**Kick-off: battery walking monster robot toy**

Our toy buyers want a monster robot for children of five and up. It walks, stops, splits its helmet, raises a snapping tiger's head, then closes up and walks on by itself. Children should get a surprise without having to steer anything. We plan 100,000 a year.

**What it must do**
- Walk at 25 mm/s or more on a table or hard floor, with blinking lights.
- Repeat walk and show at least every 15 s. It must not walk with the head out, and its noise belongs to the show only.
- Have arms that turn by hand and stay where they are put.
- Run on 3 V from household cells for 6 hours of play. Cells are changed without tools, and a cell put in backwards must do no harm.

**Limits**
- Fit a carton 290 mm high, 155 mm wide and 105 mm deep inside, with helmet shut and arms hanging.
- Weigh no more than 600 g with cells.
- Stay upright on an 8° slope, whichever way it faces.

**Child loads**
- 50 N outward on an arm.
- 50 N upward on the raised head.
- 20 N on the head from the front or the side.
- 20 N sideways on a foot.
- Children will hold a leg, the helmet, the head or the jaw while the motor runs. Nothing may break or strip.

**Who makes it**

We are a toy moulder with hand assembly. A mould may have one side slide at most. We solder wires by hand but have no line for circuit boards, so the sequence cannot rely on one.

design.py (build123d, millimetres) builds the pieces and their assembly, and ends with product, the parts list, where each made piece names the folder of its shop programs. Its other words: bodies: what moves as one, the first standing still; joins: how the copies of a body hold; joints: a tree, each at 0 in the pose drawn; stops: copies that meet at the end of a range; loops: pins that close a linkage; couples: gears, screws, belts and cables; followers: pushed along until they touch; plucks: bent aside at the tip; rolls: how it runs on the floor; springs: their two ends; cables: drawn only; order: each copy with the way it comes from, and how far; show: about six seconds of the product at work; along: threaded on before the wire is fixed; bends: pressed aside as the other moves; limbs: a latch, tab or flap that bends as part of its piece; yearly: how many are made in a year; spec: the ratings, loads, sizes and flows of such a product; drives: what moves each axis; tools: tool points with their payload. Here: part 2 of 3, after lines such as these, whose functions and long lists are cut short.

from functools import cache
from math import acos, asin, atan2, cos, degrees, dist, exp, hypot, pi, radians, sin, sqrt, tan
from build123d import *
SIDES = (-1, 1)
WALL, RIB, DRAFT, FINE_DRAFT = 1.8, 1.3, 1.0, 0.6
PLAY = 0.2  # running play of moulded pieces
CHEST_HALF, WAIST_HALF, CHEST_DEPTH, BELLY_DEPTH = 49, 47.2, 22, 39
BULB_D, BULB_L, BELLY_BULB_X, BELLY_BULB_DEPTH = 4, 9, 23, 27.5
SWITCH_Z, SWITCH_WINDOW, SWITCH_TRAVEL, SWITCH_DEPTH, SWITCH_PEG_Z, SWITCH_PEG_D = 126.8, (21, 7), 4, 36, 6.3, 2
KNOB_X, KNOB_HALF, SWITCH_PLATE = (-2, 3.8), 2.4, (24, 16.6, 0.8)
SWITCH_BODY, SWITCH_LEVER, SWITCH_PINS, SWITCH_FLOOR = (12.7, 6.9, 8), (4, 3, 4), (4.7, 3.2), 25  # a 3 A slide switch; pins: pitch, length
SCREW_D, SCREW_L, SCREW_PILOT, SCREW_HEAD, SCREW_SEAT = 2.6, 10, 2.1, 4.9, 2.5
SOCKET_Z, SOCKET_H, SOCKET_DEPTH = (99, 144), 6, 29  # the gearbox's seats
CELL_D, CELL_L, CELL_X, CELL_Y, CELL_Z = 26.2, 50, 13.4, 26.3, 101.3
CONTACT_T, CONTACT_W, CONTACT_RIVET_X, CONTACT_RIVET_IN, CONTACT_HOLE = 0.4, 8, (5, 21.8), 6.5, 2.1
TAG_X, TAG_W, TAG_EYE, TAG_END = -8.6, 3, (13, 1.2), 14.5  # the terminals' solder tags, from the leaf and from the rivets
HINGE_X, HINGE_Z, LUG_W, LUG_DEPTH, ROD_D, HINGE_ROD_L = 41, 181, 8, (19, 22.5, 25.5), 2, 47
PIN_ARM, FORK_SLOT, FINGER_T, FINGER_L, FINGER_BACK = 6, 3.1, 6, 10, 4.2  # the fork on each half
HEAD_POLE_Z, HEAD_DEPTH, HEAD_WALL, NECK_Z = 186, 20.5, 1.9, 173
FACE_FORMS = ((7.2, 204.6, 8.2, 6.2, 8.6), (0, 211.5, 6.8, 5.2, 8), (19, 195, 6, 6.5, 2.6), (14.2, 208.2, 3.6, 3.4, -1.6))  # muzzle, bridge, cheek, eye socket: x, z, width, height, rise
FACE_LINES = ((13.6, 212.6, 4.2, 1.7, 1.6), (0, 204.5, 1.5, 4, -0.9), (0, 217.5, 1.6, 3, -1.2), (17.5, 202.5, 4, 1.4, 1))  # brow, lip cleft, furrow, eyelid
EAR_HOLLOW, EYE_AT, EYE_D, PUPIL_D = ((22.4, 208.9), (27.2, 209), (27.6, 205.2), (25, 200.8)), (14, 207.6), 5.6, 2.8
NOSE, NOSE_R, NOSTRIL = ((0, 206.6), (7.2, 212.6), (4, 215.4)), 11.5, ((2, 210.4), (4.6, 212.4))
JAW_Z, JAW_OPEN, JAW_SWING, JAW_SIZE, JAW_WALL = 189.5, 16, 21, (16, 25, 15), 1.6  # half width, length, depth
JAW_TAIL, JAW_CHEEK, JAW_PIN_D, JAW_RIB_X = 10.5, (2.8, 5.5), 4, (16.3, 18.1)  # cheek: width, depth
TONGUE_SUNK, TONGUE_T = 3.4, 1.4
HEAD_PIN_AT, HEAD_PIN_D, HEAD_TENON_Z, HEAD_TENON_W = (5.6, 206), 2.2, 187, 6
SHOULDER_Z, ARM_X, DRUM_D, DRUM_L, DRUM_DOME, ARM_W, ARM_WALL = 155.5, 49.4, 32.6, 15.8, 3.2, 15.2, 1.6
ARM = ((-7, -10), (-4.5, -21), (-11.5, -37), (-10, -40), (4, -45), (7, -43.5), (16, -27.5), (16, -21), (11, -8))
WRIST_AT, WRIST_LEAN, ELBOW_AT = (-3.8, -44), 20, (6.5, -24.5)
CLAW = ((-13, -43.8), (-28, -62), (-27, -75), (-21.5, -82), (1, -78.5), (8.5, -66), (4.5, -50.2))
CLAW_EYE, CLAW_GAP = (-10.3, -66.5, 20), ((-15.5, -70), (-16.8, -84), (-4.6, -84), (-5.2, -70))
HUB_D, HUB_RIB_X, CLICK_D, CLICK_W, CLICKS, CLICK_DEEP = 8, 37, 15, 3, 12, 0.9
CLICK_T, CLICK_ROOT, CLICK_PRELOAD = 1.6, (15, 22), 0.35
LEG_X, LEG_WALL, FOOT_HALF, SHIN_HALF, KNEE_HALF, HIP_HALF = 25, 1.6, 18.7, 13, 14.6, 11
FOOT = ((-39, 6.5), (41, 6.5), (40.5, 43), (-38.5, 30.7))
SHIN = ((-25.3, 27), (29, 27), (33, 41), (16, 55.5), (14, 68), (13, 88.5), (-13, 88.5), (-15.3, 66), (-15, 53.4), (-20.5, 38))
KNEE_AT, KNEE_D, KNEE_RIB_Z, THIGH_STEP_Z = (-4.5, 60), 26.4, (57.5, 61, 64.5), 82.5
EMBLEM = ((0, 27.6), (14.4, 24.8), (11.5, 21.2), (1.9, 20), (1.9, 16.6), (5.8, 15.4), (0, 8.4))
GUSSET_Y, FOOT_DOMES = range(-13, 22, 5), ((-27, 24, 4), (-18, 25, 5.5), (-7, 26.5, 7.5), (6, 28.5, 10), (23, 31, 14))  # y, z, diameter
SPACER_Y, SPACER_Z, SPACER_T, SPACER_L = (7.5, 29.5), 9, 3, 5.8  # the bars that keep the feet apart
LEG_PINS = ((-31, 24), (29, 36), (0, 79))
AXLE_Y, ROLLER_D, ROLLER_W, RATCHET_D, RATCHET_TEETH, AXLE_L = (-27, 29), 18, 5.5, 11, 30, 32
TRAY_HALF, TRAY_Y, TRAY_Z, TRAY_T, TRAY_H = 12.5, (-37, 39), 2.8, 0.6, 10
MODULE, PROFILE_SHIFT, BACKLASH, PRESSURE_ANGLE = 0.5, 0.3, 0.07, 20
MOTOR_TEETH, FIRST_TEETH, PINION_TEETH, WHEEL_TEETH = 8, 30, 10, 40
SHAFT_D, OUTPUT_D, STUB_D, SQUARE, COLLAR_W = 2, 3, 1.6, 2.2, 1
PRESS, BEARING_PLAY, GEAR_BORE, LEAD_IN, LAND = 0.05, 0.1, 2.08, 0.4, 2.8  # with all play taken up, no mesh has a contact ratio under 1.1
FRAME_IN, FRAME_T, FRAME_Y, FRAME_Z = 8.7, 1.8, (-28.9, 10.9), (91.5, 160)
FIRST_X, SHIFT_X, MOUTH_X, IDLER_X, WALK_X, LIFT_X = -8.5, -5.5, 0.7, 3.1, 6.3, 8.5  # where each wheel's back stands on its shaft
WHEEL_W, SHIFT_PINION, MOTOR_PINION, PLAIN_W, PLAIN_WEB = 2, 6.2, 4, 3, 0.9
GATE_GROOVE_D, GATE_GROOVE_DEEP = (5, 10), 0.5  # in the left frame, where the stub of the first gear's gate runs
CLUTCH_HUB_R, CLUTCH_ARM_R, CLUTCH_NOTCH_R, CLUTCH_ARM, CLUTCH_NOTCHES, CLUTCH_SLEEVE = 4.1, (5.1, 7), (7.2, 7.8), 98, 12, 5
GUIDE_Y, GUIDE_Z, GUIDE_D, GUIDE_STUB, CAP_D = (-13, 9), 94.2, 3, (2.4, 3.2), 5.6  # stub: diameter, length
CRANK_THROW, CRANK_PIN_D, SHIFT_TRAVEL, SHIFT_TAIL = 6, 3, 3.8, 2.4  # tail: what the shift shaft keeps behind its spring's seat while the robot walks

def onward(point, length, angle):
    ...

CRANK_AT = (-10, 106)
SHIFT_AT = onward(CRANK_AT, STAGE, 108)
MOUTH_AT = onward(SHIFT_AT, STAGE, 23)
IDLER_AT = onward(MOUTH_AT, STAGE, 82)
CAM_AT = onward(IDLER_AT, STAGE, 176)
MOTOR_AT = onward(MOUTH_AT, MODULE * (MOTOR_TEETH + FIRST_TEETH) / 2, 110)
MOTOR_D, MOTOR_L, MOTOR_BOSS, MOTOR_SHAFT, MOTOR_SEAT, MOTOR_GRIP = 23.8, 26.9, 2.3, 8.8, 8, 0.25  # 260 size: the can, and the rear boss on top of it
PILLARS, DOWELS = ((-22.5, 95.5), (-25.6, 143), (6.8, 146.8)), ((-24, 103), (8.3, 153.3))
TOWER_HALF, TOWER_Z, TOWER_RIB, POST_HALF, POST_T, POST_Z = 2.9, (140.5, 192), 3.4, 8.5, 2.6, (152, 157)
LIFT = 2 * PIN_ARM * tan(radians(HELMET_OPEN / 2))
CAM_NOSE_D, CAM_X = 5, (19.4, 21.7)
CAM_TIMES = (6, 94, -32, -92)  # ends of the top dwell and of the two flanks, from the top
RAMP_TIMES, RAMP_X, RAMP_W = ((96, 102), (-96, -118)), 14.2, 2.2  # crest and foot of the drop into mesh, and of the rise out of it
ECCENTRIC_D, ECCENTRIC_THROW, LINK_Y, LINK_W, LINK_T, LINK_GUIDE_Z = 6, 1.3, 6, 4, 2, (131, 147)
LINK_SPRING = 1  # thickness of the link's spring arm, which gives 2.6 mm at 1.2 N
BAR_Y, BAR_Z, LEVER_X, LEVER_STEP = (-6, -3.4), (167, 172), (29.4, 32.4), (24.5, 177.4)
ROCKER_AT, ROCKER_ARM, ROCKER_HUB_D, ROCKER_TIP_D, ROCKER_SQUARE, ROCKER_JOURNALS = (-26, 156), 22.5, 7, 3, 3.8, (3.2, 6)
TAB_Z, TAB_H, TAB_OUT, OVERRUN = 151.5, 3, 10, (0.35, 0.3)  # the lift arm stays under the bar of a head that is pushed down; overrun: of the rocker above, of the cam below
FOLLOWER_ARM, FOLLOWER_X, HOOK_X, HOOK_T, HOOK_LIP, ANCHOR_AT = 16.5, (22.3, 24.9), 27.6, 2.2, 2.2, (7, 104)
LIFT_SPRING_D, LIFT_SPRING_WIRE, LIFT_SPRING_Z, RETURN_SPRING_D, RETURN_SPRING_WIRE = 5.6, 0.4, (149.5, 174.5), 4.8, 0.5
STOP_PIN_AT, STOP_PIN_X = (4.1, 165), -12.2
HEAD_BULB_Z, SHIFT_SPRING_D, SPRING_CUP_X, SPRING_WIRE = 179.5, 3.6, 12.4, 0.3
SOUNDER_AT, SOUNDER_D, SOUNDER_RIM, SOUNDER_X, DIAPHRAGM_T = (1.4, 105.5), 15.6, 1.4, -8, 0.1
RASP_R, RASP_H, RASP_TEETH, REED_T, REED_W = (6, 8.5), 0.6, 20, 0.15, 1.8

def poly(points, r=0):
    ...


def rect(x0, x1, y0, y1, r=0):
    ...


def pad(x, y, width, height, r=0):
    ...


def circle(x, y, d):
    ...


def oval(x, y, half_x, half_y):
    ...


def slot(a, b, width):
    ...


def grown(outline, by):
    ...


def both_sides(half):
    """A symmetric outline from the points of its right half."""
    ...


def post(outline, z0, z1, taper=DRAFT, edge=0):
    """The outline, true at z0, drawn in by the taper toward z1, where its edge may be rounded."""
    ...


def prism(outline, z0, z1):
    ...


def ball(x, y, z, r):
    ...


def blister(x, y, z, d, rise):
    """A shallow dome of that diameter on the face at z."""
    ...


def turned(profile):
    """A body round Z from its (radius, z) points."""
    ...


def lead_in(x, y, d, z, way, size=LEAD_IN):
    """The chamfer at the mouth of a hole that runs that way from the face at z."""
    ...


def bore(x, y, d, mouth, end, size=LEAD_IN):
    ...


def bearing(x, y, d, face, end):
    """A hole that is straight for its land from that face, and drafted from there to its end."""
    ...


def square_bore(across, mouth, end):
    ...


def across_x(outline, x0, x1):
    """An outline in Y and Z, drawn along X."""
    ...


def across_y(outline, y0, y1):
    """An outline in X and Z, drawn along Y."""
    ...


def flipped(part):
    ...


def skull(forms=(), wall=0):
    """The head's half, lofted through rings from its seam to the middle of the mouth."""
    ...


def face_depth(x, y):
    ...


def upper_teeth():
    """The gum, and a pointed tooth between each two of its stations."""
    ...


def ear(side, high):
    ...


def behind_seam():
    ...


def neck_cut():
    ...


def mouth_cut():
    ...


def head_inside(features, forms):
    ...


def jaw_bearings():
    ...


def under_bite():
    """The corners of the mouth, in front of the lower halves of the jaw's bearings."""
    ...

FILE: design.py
def make_tiger_face():
    face = skull(FACE_FORMS + FACE_LINES)
    eye, nose = face_depth(*EYE_AT), face_depth(*NOSE[0]) + 1.3
    with BuildPart() as head:
        add(face)
        for s in SIDES:
            add(ear(s, 4))
            add(post(circle(s * EYE_AT[0], EYE_AT[1], EYE_D), eye - 7, eye + 1.3, DRAFT, 2.3))
            add(post(circle(s * EYE_AT[0], EYE_AT[1], PUPIL_D), eye + 0.7, eye + 10, -2), mode=Mode.SUBTRACT)
        add(post(poly(both_sides(NOSE), 0.9), nose - 17, nose + 1, FINE_DRAFT) & ball(*NOSE[0], nose - NOSE_R, NOSE_R))
        add([post(slot(*((s * x, y) for x, y in NOSTRIL), 1), nose - 3.4, nose + 1, -3) for s in SIDES], mode=Mode.SUBTRACT)
        add(skull(FACE_FORMS, HEAD_WALL), mode=Mode.SUBTRACT)
        add([mouth_cut(), neck_cut()], mode=Mode.SUBTRACT)
        add(behind_seam(), mode=Mode.SUBTRACT)
        add(upper_teeth())
        add(head_inside([b - under_bite() for b in jaw_bearings()], FACE_FORMS))
        pins = [(s * HEAD_PIN_AT[0], HEAD_PIN_AT[1]) for s in SIDES]
        add(head_inside([post(circle(*p, HEAD_PIN_D + 2.2), POST_T / 2, 35, -FINE_DRAFT) for p in pins], FACE_FORMS))
        add([post(circle(*p, HEAD_PIN_D + 0.1), POST_T / 2, 16, FINE_DRAFT) for p in pins], mode=Mode.SUBTRACT)
    return head.part


def make_tiger_back():
    forms = FACE_LINES[2:3]
    with BuildPart() as head:
        add(skull(forms))
        add([ear(s, 1.6) for s in SIDES])
        add(skull((), HEAD_WALL), mode=Mode.SUBTRACT)
        add(neck_cut(), mode=Mode.SUBTRACT)
        add(behind_seam(), mode=Mode.SUBTRACT)
        stop = JAW_Z + JAW_TAIL * sin(radians(JAW_OPEN)) + 0.03
        stops = [post(rect(s * (JAW_SIZE[0] - 3.4), s * (JAW_RIB_X[0] + 0.5), stop + 0.03, stop + 1.8), LINK_Y + LINK_W / 2 + 0.4, 30, -FINE_DRAFT) for s in SIDES]
        add(head_inside([*jaw_bearings(), *stops], ()))
        pins = [(s * HEAD_PIN_AT[0], HEAD_PIN_AT[1]) for s in SIDES]
        add(head_inside([post(circle(*p, HEAD_PIN_D + 1.6), POST_T / 2, 35, -FINE_DRAFT) for p in pins], ()))
        add([post(circle(*p, HEAD_PIN_D), POST_T / 2, -4.5, FINE_DRAFT, 0.3) for p in pins])
        add(head_inside([post(pad(0, z, 2 * HEAD_PIN_AT[0], RIB), POST_T / 2, 35, -FINE_DRAFT) for z in (HEAD_PIN_AT[1], HEAD_TENON_Z)], ()))
        add(prism(pad(0, HEAD_TENON_Z, HEAD_TENON_W, RIB), POST_T / 2, -POST_T / 2))
    return head.part


# The jaw and its tongue, as shut, about the jaw's pivot
JAW_CENTRE = -2


def jaw_bowl(inset):
    with BuildPart() as bowl:
        Sphere(1, rotation=(90, 0, 0))
        scale(by=tuple(v - inset for v in JAW_SIZE))
    return (Pos(0, JAW_CENTRE, 0.8) * bowl.part).solid()


def jaw_back():
    return across_x(poly([(-5.5, 2), (-9.5, -20), (40, -20), (40, 2)]), -20, 20)


def tongue_tab(wider):
    return pad(0, -21.5, 2.6 + wider, 1.6 + wider)


def make_jaw():
    half, (width, depth) = JAW_SIZE[0], JAW_CHEEK
    with BuildPart() as jaw:
        add(jaw_bowl(0))
        add([jaw_bowl(JAW_WALL), jaw_back(), prism(pad(0, 0, 40, 60), 0, 20)], mode=Mode.SUBTRACT)
        for s in SIDES:
            add(post(rect(s * (half - width), s * half, -8.5, JAW_TAIL), 0, -depth, FINE_DRAFT) - (jaw_bowl(JAW_WALL) - jaw_back()))
            add(across_x(circle(0, 0, JAW_PIN_D), *sorted((s * (half - width + 0.2), s * (JAW_RIB_X[1] + 0.5)))))
            add(post(pad(s * 9.5, -13, 9, RIB), -TONGUE_SUNK, -20, -FINE_DRAFT) & jaw_bowl(JAW_WALL / 2))  # the tongue's seat
        add(post(tongue_tab(0.3), -TONGUE_SUNK, -15, -DRAFT), mode=Mode.SUBTRACT)
    return jaw.part


def make_tongue():
    low, top, back = -TONGUE_SUNK, TONGUE_T - TONGUE_SUNK, -6.6
    with BuildPart() as tongue:
        add(prism(oval(0, JAW_CENTRE, 13.3, 21.8) & rect(-20, 20, -40, back), low, top))
        for r in (1.2, 2.6, 4, 5.4, 6.8):
            add((Pos(0, -15.5, top) * turned([(r - 0.55, -0.1), (r + 0.55, -0.1), (r + 0.15, 0.35), (r - 0.15, 0.35)])).solid())
        add(prism(rect(-12, 12, back - 1.3, back), top, top + 2.6))
        add([post(pad(s * x, back - 1.2, 1.8, 2.4), top, top + 5.2, DRAFT, 0.5) for s in SIDES for x in (6.3, 11.3)])
        add(post(tongue_tab(0), low, low - 3.6))
    return tongue.part


# The arm: X to the back, Y up, Z out from its open side; the right one is drawn
def wrist_outline(width, length):
    return (Pos(*WRIST_AT) * Rot(Z=-WRIST_LEAN) * pad(0, 0, width, length)).face()


def claw_outline(wall):
    x, y, d = CLAW_EYE
    with BuildSketch() as claw:
        add(grown(poly(CLAW), -wall))
        add([circle(x, y, d + 2 * wall), grown(poly(CLAW_GAP), wall)], mode=Mode.SUBTRACT)
    return claw.sketch


@cache
def arm_body(wall=0):
    low, edge = -1 if wall else 0, 0 if wall else 0.9
    with BuildPart() as body:
        add(post(circle(0, 0, DRUM_D - 2 * wall), low, DRUM_L - wall, DRAFT, 2.6 - wall))
        add(blister(0, 0, DRUM_L - wall, DRUM_D - 7.5 - wall, DRUM_DOME))
        add(post(grown(poly(ARM), -wall), low, ARM_W - wall, DRAFT, edge))
        add(post(claw_outline(wall), low, ARM_W - 0.6 - wall, DRAFT, edge * 0.7))
        add(post(wrist_outline(12 - 2 * wall, 12), low, ARM_W - 1.8 - wall, DRAFT, 3 - wall))
    return body.part


def arm_relief():
    """The forearm's open side stands back from the drum and the claw."""
    return prism(poly([(-30, -12), (30, -12), (30, -57), (-30, -36.5)]) - circle(0, 0, DRUM_D + 0.4), -1, 1.6)


@cache
def make_right_arm():
    with BuildPart() as arm:
        add(arm_body())
        add(post(wrist_outline(13.6, 1.4), 0, ARM_W - 1, DRAFT) & (Pos(*WRIST_AT) * Rot(Z=-WRIST_LEAN) * post(pad(0, 0, 13.6, 14), 0, ARM_W - 1, DRAFT, 3.6)).solid())
        add(post(circle(*ELBOW_AT, 11.5), ARM_W - 1, ARM_W + 1.2, 10, 0.5))
        add(post(slot((ELBOW_AT[0] - 2.5, ELBOW_AT[1] + 8), ELBOW_AT, 4), ARM_W - 1, ARM_W + 1.7, 10))
        add(blister(*ELBOW_AT, ARM_W + 1.2, 6.5, 1.2))
        add(post(circle(-6, -51.5, 5.4), ARM_W - 1, ARM_W + 0.4, 10, 0.4))
        add([arm_body(ARM_WALL), arm_relief()], mode=Mode.SUBTRACT)
        add(post(circle(0, 0, HUB_D + 2), 0, DRUM_L + DRUM_DOME, -FINE_DRAFT) & arm_body(ARM_WALL / 2))  # socket of the hub
        add(post(hub_key(0.1), 0, DRUM_L + 1, FINE_DRAFT), mode=Mode.SUBTRACT)
    return arm.part


def hub_key(wider=0):
    return circle(0, 0, HUB_D - 1.2 + wider) & pad(0, 0, HUB_D, HUB_D - 2.4 + wider)


def make_left_arm():
    return flipped(make_right_arm())


# The leg's halves: X to the back, Y up, Z out from the seam
BEAM_HALF = -GUIDE_Y[0] + CRANK_THROW + GUIDE_D / 2 + PLAY + LEG_WALL + 0.3
YOKE_TOP = CRANK_AT[1] + CRANK_THROW + CRANK_PIN_D / 2 + PLAY + LEG_WALL + 0.2


def hip_outline(wall=0):
    low, high, half = GUIDE_Z - 3.4, GUIDE_Z + 3.4, CRANK_PIN_D / 2 + LEG_WALL + 0.5
    y = CRANK_AT[0]
    return grown(poly([(-BEAM_HALF, low), (-12.6, low), (-12.6, 84), (12.6, 84), (12.6, low), (BEAM_HALF, low), (BEAM_HALF, high), (y + half, high), (y + half, YOKE_TOP), (y - half, YOKE_TOP), (y - half, high), (-BEAM_HALF, high)]), -wall)


def hip_slots():
    stroke = CRANK_THROW + PLAY
    return [slot((y - stroke, GUIDE_Z), (y + stroke, GUIDE_Z), GUIDE_D + PLAY) for y in GUIDE_Y] + [slot((CRANK_AT[0], CRANK_AT[1] - stroke), (CRANK_AT[0], CRANK_AT[1] + stroke), CRANK_PIN_D + PLAY)]


@cache
def leg_body(inner, wall=0):
    low, edge = -1 if wall else 0, 0 if wall else 1.2
    with BuildPart() as column:
        add(post(poly(SHIN, 1.5) if not wall else grown(poly(SHIN), -wall), low, SHIN_HALF - wall, DRAFT, edge * 0.7))
        add(across_x(poly([(THIGH_STEP_Z - wall / 2, SHIN_HALF + 0.1 - wall), (THIGH_STEP_Z + 2.5 - wall / 2, HIP_HALF - 0.2 - wall), (95, HIP_HALF - 0.2 - wall), (95, 20), (THIGH_STEP_Z - wall / 2, 20)]), -30, 30), mode=Mode.SUBTRACT)
    with BuildPart() as body:
        add(post(poly(FOOT, 1.6) if not wall else grown(poly(FOOT), -wall), low, FOOT_HALF - wall, DRAFT, edge))
        add(column.part)
        add(post(circle(*KNEE_AT, KNEE_D - 2 * wall), low, KNEE_HALF - wall, DRAFT, edge * 0.7))
        if inner:
            add(post(hip_outline(wall), low, HIP_HALF - wall, FINE_DRAFT))
    return body.part


def sole_notch():
    return post(rect(TRAY_Y[0] - 0.5, TRAY_Y[1] + 0.5, 0, FOOT[0][1] + 3), -1, TRAY_HALF + 0.2, FINE_DRAFT)


@cache
def leg_half(inner):
    toe, (ky, kz) = FOOT[0][0], KNEE_AT
    slope = (FOOT[2][1] - FOOT[3][1]) / (FOOT[2][0] - FOOT[3][0])
    with BuildPart() as half:
        add(leg_body(inner))
        add(across_x(poly([(z, x) for x, z in EMBLEM]), toe - 1.4, toe + 1) & post(rect(toe - 0.9, 0, 0, 40), 0, FOOT_HALF))
        add([post(slot((9, z), (15.2 - (z - KNEE_RIB_Z[0]) / 6, z), 2.4), 0, SHIN_HALF + 0.9, DRAFT, 0.8) for z in KNEE_RIB_Z])
        add([(Pos(ky, kz, KNEE_HALF) * turned([(r - 0.9, 0.1), (r - 0.5, -0.5), (r + 0.5, -0.5), (r + 0.9, 0.1)])).solid() for r in (6, 10)], mode=Mode.SUBTRACT)
        add(blister(ky, kz, KNEE_HALF, 5, 0.9))
        if inner:
            add(post(slot(*((y, SPACER_Z) for y in SPACER_Y), SPACER_T), FOOT_HALF - 1, FOOT_HALF + SPACER_L, 3))
        else:
            add([blister(y, z, FOOT_HALF, d, 0.4 + d / 16) for y, z, d in FOOT_DOMES])
            add(blister(0, THIGH_STEP_Z + 3.8, HIP_HALF - 0.2, 3, 1.2))
            for y in GUSSET_Y:
                z = FOOT[3][1] + slope * (y - FOOT[3][0])
                add(across_x(poly([(z - 1, SHIN_HALF - 1), (z - 1, FOOT_HALF - 1), (z + 10, SHIN_HALF - 1)]), y - 2, y + 2) & post(pad(y, z, 1.6, 30), SHIN_HALF - 1, FOOT_HALF, 2))
        add([leg_body(inner, LEG_WALL), sole_notch()], mode=Mode.SUBTRACT)
        if not inner:
            add(prism(hip_outline() & rect(-40, 40, SHIN[5][1] - 0.8, 130), 0, LEG_WALL))
        add([prism(s, -1, HIP_HALF + 1) for s in hip_slots()], mode=Mode.SUBTRACT)
        for y in AXLE_Y:
            add(post(circle(y, ROLLER_D / 2, 4.3), TRAY_HALF + 0.2, FOOT_HALF - 1, -FINE_DRAFT))
            add(post(circle(y, ROLLER_D / 2, ROD_D + 0.25), TRAY_HALF, AXLE_L / 2 + 0.2, FINE_DRAFT), mode=Mode.SUBTRACT)
        for y, z in LEG_PINS:
            top = (FOOT_HALF if z < FOOT[2][1] else SHIN_HALF) - LEG_WALL
            add(post(circle(y, z, 4.2 if inner else 3.2), 0, top + 0.5, -FINE_DRAFT))
            if inner:
                add(post(circle(y, z, 2.1), 0, top, FINE_DRAFT), mode=Mode.SUBTRACT)
            else:
                add(post(circle(y, z, 2), 0, -3, FINE_DRAFT, 0.3))
    return half.part


def make_right_leg_outer():
    return leg_half(False)


def make_left_leg_outer():
    return flipped(leg_half(False))


def make_left_leg_inner():
    return leg_half(True)


def make_right_leg_inner():
    return flipped(leg_half(True))


def make_shoulder_hub():
    inner = HUB_RIB_X - PLAY - ARM_X
    r, pitch = CLICK_D / 2, 360 / CLICKS
    teeth = [onward((0, 0), radius, 90 + k * pitch + turn) for k in range(CLICKS) for radius, turn in ((r, -8), (r - CLICK_DEEP, 0), (r, 8))]
    with BuildPart() as hub:
        add(prism(poly(teeth), inner - CLICK_W, inner))
        add(post(circle(0, 0, HUB_D + 0.1), inner, 0, FINE_DRAFT))
        add(post(hub_key(), 0, DRUM_L - 4, FINE_DRAFT, 0.4))
        add(post(circle(0, 0, 3.6), inner - CLICK_W, DRUM_L - 5.5, 1.2), mode=Mode.SUBTRACT)
    return hub.part


def make_click_tongue():
    low, nose = CLICK_D / 2 + 0.6, CLICK_D / 2 - CLICK_DEEP - CLICK_PRELOAD
    with BuildPart() as tongue:
        with BuildSketch():
            add(poly([(-CLICK_ROOT[1], low), (nose - low, low), (0, nose), (low - nose, low), (low - nose, low + CLICK_T), (-CLICK_ROOT[1], low + CLICK_T)], 0.25))
        extrude(amount=CLICK_W / 2, both=True)
    return tongue.part


# Gears and shafts, all; each turns about its Z
def gear_outline(teeth):
    """Involute teeth; pinions are shifted out, wheels are shifted in and carry the backlash."""
    small, alpha = teeth < 17, radians(PRESSURE_ANGLE)
    shift, pitch = PROFILE_SHIFT if small else -PROFILE_SHIFT, MODULE * teeth / 2
    base, tip, root = pitch * cos(alpha), pitch + MODULE * (shift + 1), pitch - MODULE * (1.25 - shift)

    def flank(r, k, side):
        roll = acos(min(base / r, 1))
        half = (pi / 2 + 2 * shift * tan(alpha) - (0 if small else BACKLASH / MODULE)) / teeth + tan(alpha) - alpha - tan(roll) + roll
        return onward((0, 0), r, 360 * k / teeth + side * degrees(half))

    start = base if small else root
    with BuildSketch() as outline:
        with BuildLine():
            for k in range(teeth):
                for s in SIDES:
                    ThreePointArc(*(flank(r, k, s) for r in (start, (start + tip) / 2, tip)))
                    if small:
                        Line(flank(root, k, s), flank(base, k, s))
                Line(flank(tip, k, -1), flank(tip, k, 1))
                Line(flank(root, k, 1), flank(root, k + 1, -1))
        make_face()
    return outline.sketch


def compound_gear(teeth, length, hole):
    with BuildPart() as gear:
        extrude(gear_outline(teeth), WHEEL_W)
        extrude(gear_outline(PINION_TEETH), length)
        extrude(circle(0, 0, hole), length, mode=Mode.SUBTRACT)
    return gear.part


def make_first_gear():
    length = MOUTH_X - PLAY - FIRST_X
    with BuildPart() as gear:
        add(compound_gear(FIRST_TEETH, length, GEAR_BORE))
        add(lead_in(0, 0, GEAR_BORE, length, -1, 0.3), mode=Mode.SUBTRACT)
    return gear.part


def make_shift_gear():
    """Its pinion slides into the walking gear, and the rasp on its back plucks the sounder's reed."""
    end, root, (inner, outer) = WHEEL_W + SHIFT_PINION, MODULE * PINION_TEETH / 2 - 0.3, RASP_R
    ridge = across_x(poly([(-0.6, 0), (0.6, 0), (0.1, -RASP_H), (-0.1, -RASP_H)]), inner, outer)
    with BuildPart() as gear:
        add(compound_gear(WHEEL_TEETH, end, GEAR_BORE))
        add(prism(circle(0, 0, 2 * inner - 2) - circle(0, 0, GEAR_BORE), 0, -RASP_H))
        with PolarLocations(0, RASP_TEETH, REED_TURN + 180 - SHIFT_TURN + 180 / RASP_TEETH):
            add(ridge)
        add([turned([(root, end), (root + 2, end - 0.8), (root + 2, end)]), lead_in(0, 0, GEAR_BORE, end, -1, 0.2)], mode=Mode.SUBTRACT)
    return gear.part


def pressed_gear(back):
    """A compound gear that is pressed on until its shaft's collar seats in its back."""
    with BuildPart() as gear:
        add(compound_gear(WHEEL_TEETH, LIFT_X - back, SHAFT_D - PRESS))
        add([prism(circle(0, 0, COLLAR_D[SHAFT_D] + 0.2), 0, COLLAR_W), lead_in(0, 0, SHAFT_D - PRESS, COLLAR_W, 1, 0.3)], mode=Mode.SUBTRACT)
    return gear.part


def make_mouth_gear():
    return pressed_gear(MOUTH_X)


def make_idler_gear():
    return pressed_gear(IDLER_X)


@cache
def make_plain_gear():
    """Runs on its clutch's sleeve and drives it by a ring of notches; its teeth are led in for the shift gear."""
    (crest, root), pitch, tip = CLUTCH_NOTCH_R, 360 / CLUTCH_NOTCHES, MODULE * (WHEEL_TEETH / 2 + 1)
    notches = [onward((0, 0), r, k * pitch - CLUTCH_ARM + turn) for k in range(CLUTCH_NOTCHES) for r, turn in ((crest, -20), (root, 0), (root, 3), (crest, 6.2))]
    with BuildPart() as gear:
        extrude(gear_outline(WHEEL_TEETH), PLAIN_W)
        add([prism(poly(notches), PLAIN_WEB, PLAIN_W), prism(circle(0, 0, CLUTCH_SLEEVE + 0.06), 0, PLAIN_WEB)], mode=Mode.SUBTRACT)
        add(turned([(tip - 1.2, PLAIN_W), (tip, PLAIN_W - LEAD_IN), (tip, PLAIN_W)]), mode=Mode.SUBTRACT)
    return gear.part

def clutch_outline():
    """Three spring arms, whose noses ride out of the gear's notches at 0.12 N m."""
    (inner, outer), nose, end = CLUTCH_ARM_R, CLUTCH_NOTCH_R[1] - 0.02, -CLUTCH_ARM
    with BuildSketch() as arm:
        with BuildLine():
            root, heel = onward((0, 0), inner, -11), onward((0, 0), outer, 8)
            Polyline(root, onward((0, 0), CLUTCH_HUB_R - 0.3, -15), onward((0, 0), CLUTCH_HUB_R - 0.3, 15), heel)
            ThreePointArc(heel, onward((0, 0), outer, end / 2), onward((0, 0), outer, end + 7.1))
            Polyline(*(onward((0, 0), r, end + turn) for r, turn in ((outer, 7.1), (nose, 2.9), (nose, 0.2), (inner, 0.2))))
            ThreePointArc(onward((0, 0), inner, end + 0.2), onward((0, 0), inner, end / 2), root)
        make_face()
    with BuildSketch() as outline:
        Circle(CLUTCH_HUB_R)
        with PolarLocations(0, 3):
            add(arm.sketch)
    return outline.sketch


def make_clutch():
    with BuildPart() as clutch:
        add(prism(clutch_outline(), PLAIN_WEB + 0.04, PLAIN_W))
        extrude(circle(0, 0, CLUTCH_SLEEVE), PLAIN_W)
        add(bore(0, 0, OUTPUT_D - PRESS, PLAIN_W, 0, 0.25), mode=Mode.SUBTRACT)
    return clutch.part


FRAME_OUT = FRAME_IN + FRAME_T
OUTSIDE_X = FRAME_OUT + 0.3  # where the cranks and the mouth link begin
CRANK_W, ECCENTRIC_FLANGE, CAM_HUB_X, COLLAR_D = 2.9, 0.8, 15.8, {SHAFT_D: 3.2, OUTPUT_D: 3.8}
GUIDE_HALF, PINION_END = LEG_X + LEG_WALL + 0.15, SHIFT_X + WHEEL_W + SHIFT_PINION


def round_shaft(d, start, collar, end, stub=None):
    """Diameter, start and end of each step of a shaft with one collar, and with a thinner end from the stub on."""
    return [(d, start, collar), (COLLAR_D[d], collar, collar + COLLAR_W), (d, collar + COLLAR_W, stub or end), *([(STUB_D, stub, end)] if stub else [])]


# Each shaft's steps along x, its knurled seats and its square ends. What is pressed on stops on a collar or shoulder, and passes no other knurl
SHAFTS = {
    "crank": (round_shaft(OUTPUT_D, -OUTSIDE_X - CRANK_W, WALK_X - PLAIN_W - COLLAR_W, OUTSIDE_X + CRANK_W), [(WALK_X - PLAIN_W, WALK_X)], [(-OUTSIDE_X - CRANK_W, -OUTSIDE_X), (OUTSIDE_X, OUTSIDE_X + CRANK_W)]),
    "shift": (round_shaft(SHAFT_D, -SPRING_CUP_X - SHIFT_TAIL - SHIFT_TRAVEL, PINION_END, RAMP_X), [], []),
    "mouth": (round_shaft(SHAFT_D, PLAY - FRAME_OUT, MOUTH_X, OUTSIDE_X + LINK_T + ECCENTRIC_FLANGE, OUTSIDE_X - 0.1), [(MOUTH_X + COLLAR_W, LIFT_X - 0.5), (OUTSIDE_X, OUTSIDE_X + LINK_T + 0.5)], []),
    "idler": (round_shaft(SHAFT_D, PLAY - FRAME_OUT, IDLER_X, RAMP_X - 0.8), [(IDLER_X + COLLAR_W, LIFT_X)], []),
    "cam": (round_shaft(OUTPUT_D, PLAY - FRAME_OUT, LIFT_X - PLAIN_W - COLLAR_W, CAM_X[1] - PLAY), [(LIFT_X - PLAIN_W, LIFT_X)], [(CAM_HUB_X, CAM_X[1] - PLAY)]),
    "guide": ([(CAP_D, -GUIDE_HALF - 1.2, -GUIDE_HALF), (GUIDE_D, -GUIDE_HALF, GUIDE_HALF), (GUIDE_STUB[0], GUIDE_HALF, GUIDE_HALF + GUIDE_STUB[1])], [(GUIDE_HALF, GUIDE_HALF + GUIDE_STUB[1] - 0.3)], []),
    "stop": ([(1.8 * ROD_D, STOP_PIN_X - 0.8, STOP_PIN_X), (ROD_D, STOP_PIN_X, FRAME_OUT - PLAY)], [(STOP_PIN_X, -FRAME_IN)], []),
    "hinge": ([(ROD_D, -HINGE_ROD_L / 2, HINGE_ROD_L / 2)], [(LUG_DEPTH[0] + LEAD_IN, HINGE_ROD_L / 2 - 0.3)], []),
    "axle": ([(ROD_D, -AXLE_L / 2, AXLE_L / 2)], [], []),
}
POINT = 0.25


def shaft_profile(steps):
    """Radius and z from one end of the axis round to the other, with both ends pointed."""
    corners = [(d / 2, z) for d, start, end in steps for z in (start, end)]
    (first, start), (last, end) = corners[0], corners[-1]
    return [(0, start), (first - POINT, start), (first, start + POINT), *corners[1:-1], (last, end - POINT), (last - POINT, end), (0, end)]


def rod(d, start, end):
    return turned(shaft_profile([(d, start, end)]))


def shaft(steps, knurls, squares):
    with BuildPart() as body:
        add(turned(shaft_profile(steps)))
        for ends in squares:
            add(prism(circle(0, 0, 2 * OUTPUT_D) - pad(0, 0, SQUARE, SQUARE), *ends), mode=Mode.SUBTRACT)
    return body.part


def make_crankshaft():
    return shaft(*SHAFTS["crank"])


def make_shift_shaft():
    return shaft(*SHAFTS["shift"])


def make_mouth_shaft():
    return shaft(*SHAFTS["mouth"])


def make_idler_shaft():
    return shaft(*SHAFTS["idler"])


def make_cam_shaft():
    return shaft(*SHAFTS["cam"])


def make_guide_rod():
    return shaft(*SHAFTS["guide"])


def make_stop_pin():
    return shaft(*SHAFTS["stop"])


def make_hinge_rod():
    return shaft(*SHAFTS["hinge"])


def make_roller_axle():
    return shaft(*SHAFTS["axle"])


def make_rod_cap():
    with BuildPart() as cap:
        add(post(circle(0, 0, CAP_D), 0, GUIDE_STUB[1] + 1.3, DRAFT, 0.8))
        add(bore(0, 0, GUIDE_STUB[0] - PRESS, 0, GUIDE_STUB[1] + PLAY, 0.2), mode=Mode.SUBTRACT)
    return cap.part


def make_crank():
    with BuildPart() as crank:
        extrude(slot((0, 0), (0, CRANK_THROW), 5) + circle(0, 0, 6.6), CRANK_W)
        add(post(circle(0, CRANK_THROW, CRANK_PIN_D), CRANK_W, CRANK_W + 3, 0, 0.5))
        add(square_bore(SQUARE - PRESS, 0, CRANK_W), mode=Mode.SUBTRACT)
    return crank.part


def make_eccentric():
    with BuildPart() as eccentric:
        extrude(circle(0, ECCENTRIC_THROW, ECCENTRIC_D), LINK_T + 0.1)
        extrude(Pos(Z=LINK_T + 0.1) * circle(0, ECCENTRIC_THROW, ECCENTRIC_D + 2.6), ECCENTRIC_FLANGE)
        add(bore(0, 0, STUB_D - PRESS, 0, LINK_T + 1, 0.15), mode=Mode.SUBTRACT)
    return eccentric.part


# The lift spring raises the head on its centre line. The return spring pulls it down again through a rocker, the cam follower and the lift arm, which the cam holds off.
# The rocker overruns the head's stop at the top and the cam overruns the shut helmet, and a held head or helmet only works one of the springs.
ARM_UP, ARM_DOWN, ARM_CLEAR = (degrees(asin((TAB_Z + z + ROCKER_TIP_D / 2 - ROCKER_AT[1]) / ROCKER_ARM)) for z in (OVERRUN[0], -LIFT, -LIFT - OVERRUN[1]))
ROCKER_SWING, CAM_SWING = ARM_UP - ARM_DOWN, ARM_UP - ARM_CLEAR
NOSE_ANGLE = degrees(atan2(CAM_AT[1] - ROCKER_AT[1], CAM_AT[0] - ROCKER_AT[0]) + acos(FOLLOWER_ARM / dist(CAM_AT, ROCKER_AT))) + 0.4 * CAM_SWING
NOSE_AT = onward(ROCKER_AT, FOLLOWER_ARM, NOSE_ANGLE)
STRIP_X = (LIFT_SPRING_D / 2 + 0.3, POST_HALF - 1.8)  # the carrier's two strips, beside the lift spring and clear of its guides


def cam_outline(inset=0):
    """Top dwell, two eased flanks, and the low dwell in which the robot walks."""

    def path(a, b, f):
        ease = 0.22
        share = (f * f / (2 * ease) if f < ease else 1 - ease - (1 - f) ** 2 / (2 * ease) if f > 1 - ease else f - ease / 2) / (1 - ease)
        return (Vector(onward(ROCKER_AT, FOLLOWER_ARM, NOSE_ANGLE - share * CAM_SWING)) - Vector(CAM_AT)).rotate(Axis.Z, a + (b - a) * f)

    def face(a, b, f):
        way = (path(a, b, f + 1e-5) - path(a, b, f - 1e-5)).normalized() * (1 if b > a else -1)
        return path(a, b, f) + Vector(-way.Y, way.X) * (CAM_NOSE_D / 2 + inset)

    with BuildSketch() as outline:
        with BuildLine():
            rise, fall = (Spline([face(a, b, k / 16) for k in range(17)]) for a, b in (CAM_TIMES[:2], CAM_TIMES[2:]))
            ThreePointArc(rise @ 0, (rise @ 0).rotate(Axis.Z, CAM_TIMES[2] / 2), fall @ 0)
            ThreePointArc(rise @ 1, (rise @ 1).rotate(Axis.Z, 90), fall @ 1)
        make_face()
    return outline.sketch


RAMP_R = dist(CAM_AT, SHIFT_AT)
RAMP_ANGLE = degrees(atan2(SHIFT_AT[1] - CAM_AT[1], SHIFT_AT[0] - CAM_AT[0]))


def make_cam_wheel():
    disc, rim, ((_, last), (_, first)) = RAMP_X + SHIFT_TRAVEL, 2 * RAMP_R + RAMP_W, RAMP_TIMES
    sector = poly([(0, 0), *(onward((0, 0), rim, RAMP_ANGLE - a) for a in (first - 2, first / 2, 0, last / 2, last + 2))])
    with BuildPart() as wheel:
        add(prism((circle(0, 0, rim) - circle(0, 0, rim - 2 * RAMP_W)) & sector, RAMP_X, disc))
        for crest, foot in RAMP_TIMES:
            run, way = RAMP_R * sin(radians(foot - crest) / 2), 3 if foot > crest else -3
            flank = poly([(run, RAMP_X), (-run, disc), (-run - way, disc), (-run - way, RAMP_X)])
            add(across_x(flank, 0, rim).rotate(Axis.Z, RAMP_ANGLE - (crest + foot) / 2), mode=Mode.SUBTRACT)
        add(prism(circle(0, 0, rim), disc, CAM_X[0]))
        add(prism(cam_outline() - (cam_outline(1.8) - circle(0, 0, 6.6)), *CAM_X))
        add(post(circle(0, 0, 6.6), disc, CAM_HUB_X, FINE_DRAFT))
        add(square_bore(SQUARE - PRESS, CAM_HUB_X, CAM_X[1]), mode=Mode.SUBTRACT)
    return wheel.part


# The gearbox's halves, the mouth link and the rocker: X to the back, Y up, Z to the right
HEAD_STOP_Z = BAR_Z[0] - LIFT - 0.3  # a head that is pushed down lands here
LEAD_HOLE, SOUNDER_HALF, SOUNDER_PEG_D = (7.3, 157), SOUNDER_D / 2 + SOUNDER_RIM, 1.4
SOUNDER_PEGS = [(s * (SOUNDER_HALF - 2), s * (SOUNDER_HALF - 2)) for s in SIDES]
SOUNDER_CORNERS = [(x * SOUNDER_HALF, y * SOUNDER_HALF, 2 if x == y else SOUNDER_HALF - 0.2) for x, y in ((-1, -1), (1, -1), (1, 1), (-1, 1))]  # x, y, radius
BEARINGS = ((CRANK_AT, OUTPUT_D), (SHIFT_AT, SHAFT_D), (MOUTH_AT, SHAFT_D), (IDLER_AT, SHAFT_D), (CAM_AT, OUTPUT_D))


def sounder_outline():
    with BuildSketch() as outline:
        add(poly([corner[:2] for corner in SOUNDER_CORNERS]))
        for x, y, r in SOUNDER_CORNERS:
            fillet(outline.vertices().sort_by_distance((x, y))[0], r)
    return outline.sketch


def frame_plate(side):
    (front, back), (low, high), (foot, top), (py, pz) = FRAME_Y, FRAME_Z, TOWER_Z, ROCKER_AT
    tabs = [[(front, z + h), (front - 4.5, z + h - 0.15), (front - 4.5, z - h + 0.15), (front, z - h)] for z in SOCKET_Z for h in [SOCKET_H / 2]]
    outline = [(front, low), (back + 2, low), (back + 2, GUIDE_Z + 3), (back, GUIDE_Z + 3), (back, high), (TOWER_HALF + 4.6, high + 8), (TOWER_HALF, top - 6), (TOWER_HALF, top), (-TOWER_HALF, top), (-TOWER_HALF, HEAD_STOP_Z)]
    outline += [(py + 10, HEAD_STOP_Z), (py + 3, pz + 5), (py - 3, pz + 5), (py - 5, pz + 2.5), (py - 5, pz - 2.5), (front, pz - 6)]
    outline += [*tabs[1], (front, SOCKET_Z[1] - 6), (front + 4.5, SOCKET_Z[1] - 9), (front + 4.5, SOCKET_Z[0] + 9), (front, SOCKET_Z[0] + 6), *tabs[0]]
    inside, outside, hip = side * FRAME_IN, side * FRAME_OUT, side * (LEG_X - HIP_HALF - 0.15)
    with BuildPart() as plate:
        add(post(poly(outline), inside, outside, FINE_DRAFT))
        add([prism(rect(s * (POST_T / 2 + PLAY), s * (TOWER_HALF - 0.1), foot, top - 0.1), inside, side * (POST_HALF - 1.5)) for s in SIDES])
        spine = across_x(poly([(foot + 5, outside), (high - 10, outside + side * TOWER_RIB), (high + 3, outside + side * TOWER_RIB), (top - 1, outside)]), -3, 3)
        add([spine & post(rect(s * 0.7, s * (0.7 + RIB), foot, top), outside, outside + side * TOWER_RIB, FINE_DRAFT) for s in SIDES])
        add([post(circle(y, GUIDE_Z, 5.2), outside, hip) for y in GUIDE_Y])
        add([bearing(y, GUIDE_Z, GUIDE_D + 0.05, hip, inside) + lead_in(y, GUIDE_Z, GUIDE_D + 0.05, min(inside, hip), 1) for y in GUIDE_Y], mode=Mode.SUBTRACT)
        add(bore(py, pz, ROCKER_JOURNALS[side > 0] + BEARING_PLAY, *sorted((inside, outside), reverse=True), 0.3), mode=Mode.SUBTRACT)
    return plate.part


def make_left_frame():
    with BuildPart() as frame:
        add(frame_plate(-1))
        add(post(circle(*MOTOR_AT, MOTOR_D + 3.4), -FRAME_OUT, -FRAME_OUT - MOTOR_SEAT, FINE_DRAFT))
        add([post(circle(*SHIFT_AT, SHIFT_SPRING_D + 3), *ends) for ends in ((-FRAME_OUT, -SPRING_CUP_X - 1.2), (-FRAME_IN, SHIFT_X - RASP_H - PLAY))])
        add(post(circle(*MOTOR_AT, MOTOR_D + 0.4), -FRAME_OUT, -FRAME_OUT - MOTOR_SEAT, -FINE_DRAFT), mode=Mode.SUBTRACT)
        add([post(circle(*onward(MOTOR_AT, (MOTOR_D - MOTOR_GRIP) / 2 + 0.7, a), 1.4), -FRAME_OUT, 0.5 - FRAME_OUT - MOTOR_SEAT, FINE_DRAFT) for a in range(0, 360, 60)])  # crush ribs
        add(prism(Pos(*SOUNDER_AT) * sounder_outline(), -FRAME_IN, SOUNDER_X))  # the sounder's drum
        add([prism(circle(SOUNDER_AT[0] + x, SOUNDER_AT[1] + y, SOUNDER_PEG_D), SOUNDER_X, SOUNDER_X + 1) for x, y in SOUNDER_PEGS])
        add(post(circle(*STOP_PIN_AT, 4.8), -FRAME_OUT, STOP_PIN_X))
        add([prism(circle(*at, d), -20, 0) for at, d in ((SOUNDER_AT, SOUNDER_D), (LEAD_HOLE, 2.6), *((at, SCREW_D + 0.2) for at in PILLARS))], mode=Mode.SUBTRACT)
        add(prism(circle(*MOTOR_AT, 6.1), -FRAME_OUT, -FRAME_IN), mode=Mode.SUBTRACT)
        add(prism(circle(*MOUTH_AT, GATE_GROOVE_D[1]) - circle(*MOUTH_AT, GATE_GROOVE_D[0]), -FRAME_IN - GATE_GROOVE_DEEP, -FRAME_IN), mode=Mode.SUBTRACT)
        add(post(circle(*SHIFT_AT, SHIFT_SPRING_D + 0.5), -SPRING_CUP_X, 0, -DRAFT), mode=Mode.SUBTRACT)
        add([bore(*at, d + BEARING_PLAY, -SPRING_CUP_X if at == SHIFT_AT else -FRAME_IN, -20) for at, d in (*BEARINGS, *((at, ROD_D) for at in DOWELS))], mode=Mode.SUBTRACT)
        add(bore(*STOP_PIN_AT, ROD_D - 0.03, STOP_PIN_X, -FRAME_IN, 0.3), mode=Mode.SUBTRACT)
    return frame.part


def anchor_window(back=FRAME_Y[1] + 1):
    """The opening under the lip of the return spring's anchor, for the mould's core."""
    y, low = ANCHOR_AT[0], ANCHOR_AT[1] - HOOK_T / 2
    return post(rect(y - 2, back, low - HOOK_LIP - 0.6, low), FRAME_IN, HOOK_X + 0.9, FINE_DRAFT)


def spring_anchor():
    (y, z), low = ANCHOR_AT, ANCHOR_AT[1] - HOOK_T / 2
    with BuildPart() as anchor:
        loft([Pos(Z=x) * rect(y - half, y + half, low, top) for x, half, top in ((FRAME_OUT, 1.5, z + 11), (FOLLOWER_X[1] - 0.3, 1.3, z + HOOK_T / 2 + 0.1), (HOOK_X + 0.9, 1.25, z + HOOK_T / 2))], ruled=True)
        add(prism(rect(y - 1.25, y + 1.25, low - HOOK_LIP, z + HOOK_T / 2), HOOK_X + 0.9, HOOK_X + 2.2))
        add(post(rect(y - 1.2, y + 1.2, low - 0.25, z), HOOK_X + 0.9, FRAME_OUT, FINE_DRAFT))
        add(anchor_window(), mode=Mode.SUBTRACT)
    return anchor.part


def make_right_frame():
    """The half that the gears are loaded into: its long bearings hold their shafts upright."""
    seat, reach = LIFT_SPRING_Z[0], -LIFT_SPRING_D / 2
    with BuildPart() as frame:
        add(frame_plate(1))
        for at in PILLARS:
            add(post(circle(*at, 2 * SCREW_D + 0.3), FRAME_IN, -FRAME_IN, FINE_DRAFT))
            add(post(circle(*at, SCREW_PILOT + 0.05), -FRAME_IN, FRAME_IN, FINE_DRAFT), mode=Mode.SUBTRACT)
        add([post(circle(*at, 3.6), FRAME_IN, -FRAME_IN, FINE_DRAFT) + post(circle(*at, ROD_D), -FRAME_IN, -FRAME_OUT, 0, 0.4) for at in DOWELS])
        add([post(circle(*at, d + 2.8), FRAME_OUT, end, FINE_DRAFT) for at, d, end in ((SHIFT_AT, SHAFT_D, RAMP_X - 0.6), (IDLER_AT, SHAFT_D, RAMP_X - 0.6), (CAM_AT, OUTPUT_D, CAM_HUB_X - 0.3))])
        add(prism(circle(*CRANK_AT, 15.6) - circle(*CRANK_AT, 13) + circle(*CRANK_AT, 6), FRAME_IN, WALK_X + PLAY))  # backs the walking gear
        add([post(rect(s * (POST_T / 2 + PLAY - 0.1), s * (TOWER_HALF + 0.4), seat - 3.2, seat + 0.07), POST_HALF - 1.5, reach, FINE_DRAFT) for s in SIDES])  # the lift spring's seat
        add([prism(rect(s * (POST_T / 2 + PLAY), s * (TOWER_HALF + 0.4), seat - 3.2, seat + 0.07), FRAME_IN, POST_HALF - 1.5) for s in SIDES])
        add([post(rect(LINK_Y + s * (LINK_W / 2 + 0.1), LINK_Y + s * (LINK_W / 2 + 0.1 + RIB), z, z + 5), FRAME_OUT, OUTSIDE_X + LINK_T) for s in SIDES for z in LINK_GUIDE_Z])
        add(anchor_window(), mode=Mode.SUBTRACT)
        add(spring_anchor())
        for at, d in (*BEARINGS, (STOP_PIN_AT, ROD_D)):
            mouth = WALK_X + PLAY if at == CRANK_AT else FRAME_IN
            add([bearing(*at, d + BEARING_PLAY, mouth, CAM_HUB_X), lead_in(*at, d + BEARING_PLAY, mouth, 1, 0.3)], mode=Mode.SUBTRACT)
    return frame.part


STUD_D, STUD_GAP = 2.4, 0.35  # the stud rises clear of the open jaw's tail
STUD_Z = JAW_Z + LINK_Y * tan(radians(JAW_OPEN)) + STUD_D / 2 / cos(radians(JAW_OPEN)) + STUD_GAP


def make_mouth_link():
    """The eccentric lifts it by a firm bar and draws it down by a spring arm, which gives when the jaw is held."""
    y, z = MOUTH_AT[0], MOUTH_AT[1] + ECCENTRIC_THROW
    half_y, half_z = ECCENTRIC_D / 2 + ECCENTRIC_THROW + PLAY, ECCENTRIC_D / 2 + 0.05
    with BuildPart() as link:
        with BuildSketch(Plane.XY.offset(OUTSIDE_X - 0.1)):
            add(rect(y - half_y, LINK_Y + LINK_W / 2, z - half_z - LINK_SPRING, z + half_z + 1.8, 0.8))
            add(slot((LINK_Y, z), (LINK_Y, STUD_Z), LINK_W))
            add(rect(y - half_y - 3, LINK_Y + LINK_W / 2 - LINK_SPRING, z - half_z, z + half_z, 1), mode=Mode.SUBTRACT)  # open in front, so that the arm is free
        extrude(amount=LINK_T)
        add(post(circle(LINK_Y, STUD_Z, STUD_D), OUTSIDE_X + LINK_T - 0.1, JAW_SIZE[0] - 0.3, 0, 0.3))
    return link.part


def lever_outline(hub, tip, tip_d):
    """A lever that tapers from the rocker's axis to its round tip."""
    line, lean = degrees(atan2(tip[1] - ROCKER_AT[1], tip[0] - ROCKER_AT[0])), degrees(acos((hub - tip_d) / 2 / dist(tip, ROCKER_AT)))
    with BuildSketch() as lever:
        add(poly([onward(at, d / 2, line + s * lean) for at, d, s in ((ROCKER_AT, hub, 1), (ROCKER_AT, hub, -1), (tip, tip_d, -1), (tip, tip_d, 1))]))
        add([circle(*ROCKER_AT, hub), circle(*tip, tip_d)])
    return lever.sketch


def rocker_square(tighter=0):
    return post((Pos(*ROCKER_AT) * pad(0, 0, ROCKER_SQUARE - tighter, ROCKER_SQUARE - tighter)).face(), LIFT_X, -LIFT_X, FINE_DRAFT)


ARM_FACES = (-STRIP_X[0] - 0.3, 0.3 - STRIP_X[1])


def make_lift_arm():
    near, far = ARM_FACES
    with BuildPart() as arm:
        add(prism(lever_outline(ROCKER_HUB_D, onward(ROCKER_AT, ROCKER_ARM, ARM_UP), ROCKER_TIP_D), far, near))
        add([post(circle(*ROCKER_AT, ROCKER_HUB_D + 1), far, s * LIFT_X, FINE_DRAFT) for s in SIDES])
        add([rocker_square(PRESS), post(pad(*ROCKER_AT, ROCKER_SQUARE + 0.6, ROCKER_SQUARE + 0.6), LIFT_X, LIFT_X - LEAD_IN, 45)], mode=Mode.SUBTRACT)
    return arm.part


HOOK_AT = (NOSE_AT[0], NOSE_AT[1] + (CAM_NOSE_D - HOOK_T) / 2)
RETURN_SLANT = degrees(atan2(HOOK_AT[1] - ANCHOR_AT[1], HOOK_AT[0] - ANCHOR_AT[0]))
RETURN_ENDS = onward(ANCHOR_AT, HOOK_T / 2 + 0.3, RETURN_SLANT), onward(HOOK_AT, -HOOK_T / 2, RETURN_SLANT)


def hook_lip():
    return slot(HOOK_AT, (HOOK_AT[0], HOOK_AT[1] + HOOK_LIP), HOOK_T)


def make_cam_follower():
    (inner, outer), (small, large) = FOLLOWER_X, ROCKER_JOURNALS
    lever = lever_outline(ROCKER_HUB_D, NOSE_AT, CAM_NOSE_D)
    with BuildPart() as follower:
        add(prism(lever, inner, outer))
        add(prism(circle(*NOSE_AT, CAM_NOSE_D), inner, CAM_X[0] + 0.3))
        add(post(circle(*ROCKER_AT, ROCKER_HUB_D), inner, OUTSIDE_X, FINE_DRAFT))
        add(prism(circle(*ROCKER_AT, large), OUTSIDE_X, LIFT_X))
        add(rocker_square())
        add(post(circle(*ROCKER_AT, small), -LIFT_X, -FRAME_OUT, 0, 0.4))
        add(post(circle(*ROCKER_AT, 3.6), outer, FRAME_OUT, FINE_DRAFT), mode=Mode.SUBTRACT)
        add([prism(hook_lip() & lever, outer, HOOK_X + 0.9), prism(hook_lip(), HOOK_X + 0.9, HOOK_X + 2.2)])
    return follower.part


LEVER_PIN = (HINGE_X - PIN_ARM, HINGE_Z + LIFT / 2)


def make_head_carrier():
    """X across, Y up, Z to the front: the post in the tiger's head, the blade that guides the lift spring, and the two helmet levers."""
    (near, far), (low, high), face = (-BAR_Y[1], -BAR_Y[0]), BAR_Z, POST_T / 2
    (px, pz), (seat, top), (inner, outer), stop = LEVER_PIN, LIFT_SPRING_Z, STRIP_X, STOP_PIN_AT[1] - ROD_D / 2
    lever = [(inner + 0.1, low), (LEVER_X[1], low), (LEVER_X[1], pz - 5.5), (px + 1.9, pz - 1.2), (px + 1.9, pz + 1), (px + 0.4, pz + 2), (px - 1.6, pz + 2), (LEVER_X[0], pz - 4), (LEVER_X[0], LEVER_STEP[1]), LEVER_STEP, (LEVER_STEP[0], high), (inner + 0.1, high)]  # the levers rise to the open helmet
    guide = [(POST_HALF - 2.7, POST_Z[1]), (POST_HALF - 2.6, POST_Z[0]), (POST_HALF, POST_Z[0]), (POST_HALF, HEAD_PIN_AT[1] + 3)]
    with BuildPart() as carrier:
        add(prism(poly(both_sides(guide), 0.8) - rect(-inner, inner, seat, top), -face, face))
        add(prism(poly(both_sides([(1.2, seat - 1.5), (1.9, seat), (1.9, top - 3), (2.05, top - 2), (2.05, top)])), -face, face))  # its root grips the spring's end coil
        for s in SIDES:
            add(prism(rect(s * inner, s * 20, low, high), -face, face), mode=Mode.SUBTRACT)
            add(across_y(poly([(s * x, z) for x, z in ((inner, -face), (outer - 0.1, -face), (outer, near), (inner + 0.1, near))]), low, high))
            add(post(poly([(s * x, z) for x, z in lever]), near, far, FINE_DRAFT))
            add(post(circle(s * px, pz, FORK_SLOT - PLAY), near, -FINGER_T / 2 - 0.3, FINE_DRAFT, 0.6))
            add(post(rect(s * inner, s * (outer - 0.7), stop - 3, stop), -face, -STOP_PIN_AT[0] - 1.1, FINE_DRAFT))  # meets the stop pin
        add(prism(rect(-outer, -inner, TAB_Z - TAB_H, POST_Z[1] + 1), -face, face))
        add(post(rect(-outer, -inner, TAB_Z - TAB_H, TAB_Z + 0.06), face, TAB_OUT, FINE_DRAFT))  # the lift arm's tab
        add(prism(circle(0, HEAD_BULB_Z, BULB_D + 2.4), face, 4.2))
        add(post(circle(0, HEAD_BULB_Z, BULB_D + 0.2), -face, 5, FINE_DRAFT), mode=Mode.SUBTRACT)
        add([prism(circle(s * HEAD_PIN_AT[0], HEAD_PIN_AT[1], HEAD_PIN_D + 0.1), -face, face) for s in SIDES], mode=Mode.SUBTRACT)
        add(prism(pad(0, HEAD_TENON_Z, HEAD_TENON_W + 0.1, RIB + 0.2), -face, face), mode=Mode.SUBTRACT)
    return carrier.part


def coil(d, length, wire=SPRING_WIRE):
    with BuildPart() as spring:
        extrude(circle(0, 0, d) - circle(0, 0, d - 2 * wire), length)
    return spring.part


def make_return_spring():
    return coil(RETURN_SPRING_D, dist(*RETURN_ENDS), RETURN_SPRING_WIRE)


def make_lift_spring():
    return coil(LIFT_SPRING_D, LIFT_SPRING_Z[1] - LIFT_SPRING_Z[0], LIFT_SPRING_WIRE)


def make_shift_spring():
    return coil(SHIFT_SPRING_D, SPRING_CUP_X + SHIFT_X - RASP_H)


# Bent strips run along +X from the origin, underside on Z = 0; each run is a straight, then a bend (+ up)
def strip_side(runs, t, r):
    """The strip's section in X and Z."""
    under, heading = (0, 0), 0
    with BuildSketch() as section:
        with BuildLine():
            Line(under, (0, t))
            for length, angle in runs:
                end = onward(under, length, heading)
                for lift in (0, t):
                    Line(onward(under, lift, heading + 90), onward(end, lift, heading + 90))
                under = end
                if angle:
                    radius = r + t if angle > 0 else -r
                    centre = onward(end, radius, heading + 90)
                    for lift in (0, t):
                        ThreePointArc(*(onward(centre, radius - lift, heading - 90 + angle * f) for f in (0, 0.5, 1)))
                    heading += angle
                    under = onward(centre, radius, heading - 90)
            Line(under, onward(under, t, heading + 90))
        make_face()
    return section.sketch


def strip(runs, t, r, width, at=(0, 0), turn=0):
    return (Pos(*at) * Rot(Z=turn) * across_y(strip_side(runs, t, r), -width / 2, width / 2)).solid()


REED_RUNS, REED_R, REED_TIP_R, REED_SEAT, SMALL_RIVET = ((2.8, 5), (8.7, 75), (0.9, 0)), 0.6, 0.8, 2.5, 1.6


def make_sounder_reed():
    """Its round tip reaches the shift gear's rasp only while that is out of the walking drive, and rides on it either way round."""
    blade = strip(REED_RUNS, REED_T, REED_R, REED_W)
    with BuildPart() as reed:
        add(blade & across_x(rect(-REED_W / 2 - 0.02, REED_W / 2 + 0.02, -3, blade.bounding_box().max.Z, REED_TIP_R), -1, 20))
        add(prism(pad(0, 0, 2 * REED_SEAT, 2 * REED_SEAT), 0, REED_T))
        add(prism(circle(0, 0, SMALL_RIVET + 0.1), 0, REED_T), mode=Mode.SUBTRACT)
    return reed.part


def make_sounder_diaphragm():
    with BuildPart() as diaphragm:
        with BuildSketch():
            add(sounder_outline())
            add([circle(0, 0, SMALL_RIVET + 0.1), *(circle(*at, SOUNDER_PEG_D + 0.1) for at in SOUNDER_PEGS)], mode=Mode.SUBTRACT)
        extrude(amount=DIAPHRAGM_T)
    return diaphragm.part


# Battery contacts: the foot lies on the bay's floor, the leaves rise at its +X edge
CONTACT_R, CONTACT_FOOT = 0.8, (-3.1, 3)
CONTACT_RUNS, CONTACT_FREE = ((2.2, 96), (12.3, -45), (1.6, 0)), 5  # each leaf is bent so many degrees further than it sits: it follows an R14 cell from 50 down to 48.6, and stays behind its shroud


def battery_contact(half, leaves, holes, tags):
    with BuildPart() as contact:
        add(prism(rect(*CONTACT_FOOT, -half, half), 0, CONTACT_T))
        add([strip(CONTACT_RUNS, CONTACT_T, CONTACT_R, CONTACT_W, (CONTACT_FOOT[1], y)) for y in leaves])
        for y in tags:
            add(prism(rect(0, TAG_END, y - TAG_W / 2, y + TAG_W / 2, 0.2) - circle(TAG_EYE[0], y, TAG_EYE[1]), 0, CONTACT_T))
        add([prism(circle(0, y, CONTACT_HOLE), 0, CONTACT_T) for y in holes], mode=Mode.SUBTRACT)
    return contact.part


TERMINAL = (CELL_X - CONTACT_RIVET_X[0] + 3.1, [0], [x - CELL_X for x in CONTACT_RIVET_X], [TAG_X])
BRIDGE = (CELL_X + CONTACT_W / 2 + 1, [-CELL_X, CELL_X], [-CONTACT_RIVET_X[0], CONTACT_RIVET_X[0]], [])


def make_battery_terminal():
    return battery_contact(*TERMINAL)


def make_battery_bridge():
    return battery_contact(*BRIDGE)


# The belly switch, about the middle of its window, with Z as depth from the torso's seam
PLATE_DEPTH = SWITCH_DEPTH - SWITCH_PLATE[2]
SLIDER_DEPTH, LEVER_AT, LEVER_TOP = PLATE_DEPTH - 1.3, sum(KNOB_X) / 2, SWITCH_FLOOR + SWITCH_BODY[2] + SWITCH_LEVER[2]
SWITCH_X = LEVER_AT - SWITCH_TRAVEL / 2


def switch_plate_window():
    return KNOB_X[0] - SWITCH_TRAVEL, KNOB_X[1], -KNOB_HALF - PLAY, KNOB_HALF + PLAY


def make_switch_plate():
    with BuildPart() as plate:
        with BuildSketch():
            RectangleRounded(*SWITCH_PLATE[:2], 1)
            add(rect(*switch_plate_window(), 0.3), mode=Mode.SUBTRACT)
            with Locations([(0, s * SWITCH_PEG_Z) for s in SIDES]):
                Circle((SWITCH_PEG_D + 0.1) / 2, mode=Mode.SUBTRACT)
        extrude(amount=SWITCH_PLATE[2])
    return plate.part


def make_switch_knob():
    (left, right), face = KNOB_X, PLATE_DEPTH - 0.1
    with BuildPart() as knob:
        add(prism(rect(left - SWITCH_TRAVEL - 0.4, right + SWITCH_TRAVEL + 0.4, -3.4, 3.4, 0.5), SLIDER_DEPTH, face))
        add(prism(rect(left, right, -KNOB_HALF, KNOB_HALF), face, LEVER_TOP + 0.9))
        add(prism(poly([(left, -KNOB_HALF), (right - 2.2, -KNOB_HALF), (right, 0), (right - 2.2, KNOB_HALF), (left, KNOB_HALF)]), LEVER_TOP + 0.9, BELLY_DEPTH + 0.6))
        add([prism(pad(left + 0.6 + 1.2 * k, 0, 0.6, 4), BELLY_DEPTH + 0.6, BELLY_DEPTH + 0.9) for k in range(3)])
        add(prism(pad(LEVER_AT, 0, SWITCH_LEVER[0] - PRESS, SWITCH_LEVER[1] - PRESS), SLIDER_DEPTH, LEVER_TOP), mode=Mode.SUBTRACT)
        add(post(pad(LEVER_AT, 0, SWITCH_LEVER[0] + 0.6, SWITCH_LEVER[1] + 0.6), SLIDER_DEPTH, SLIDER_DEPTH + LEAD_IN, 45), mode=Mode.SUBTRACT)
    return knob.part
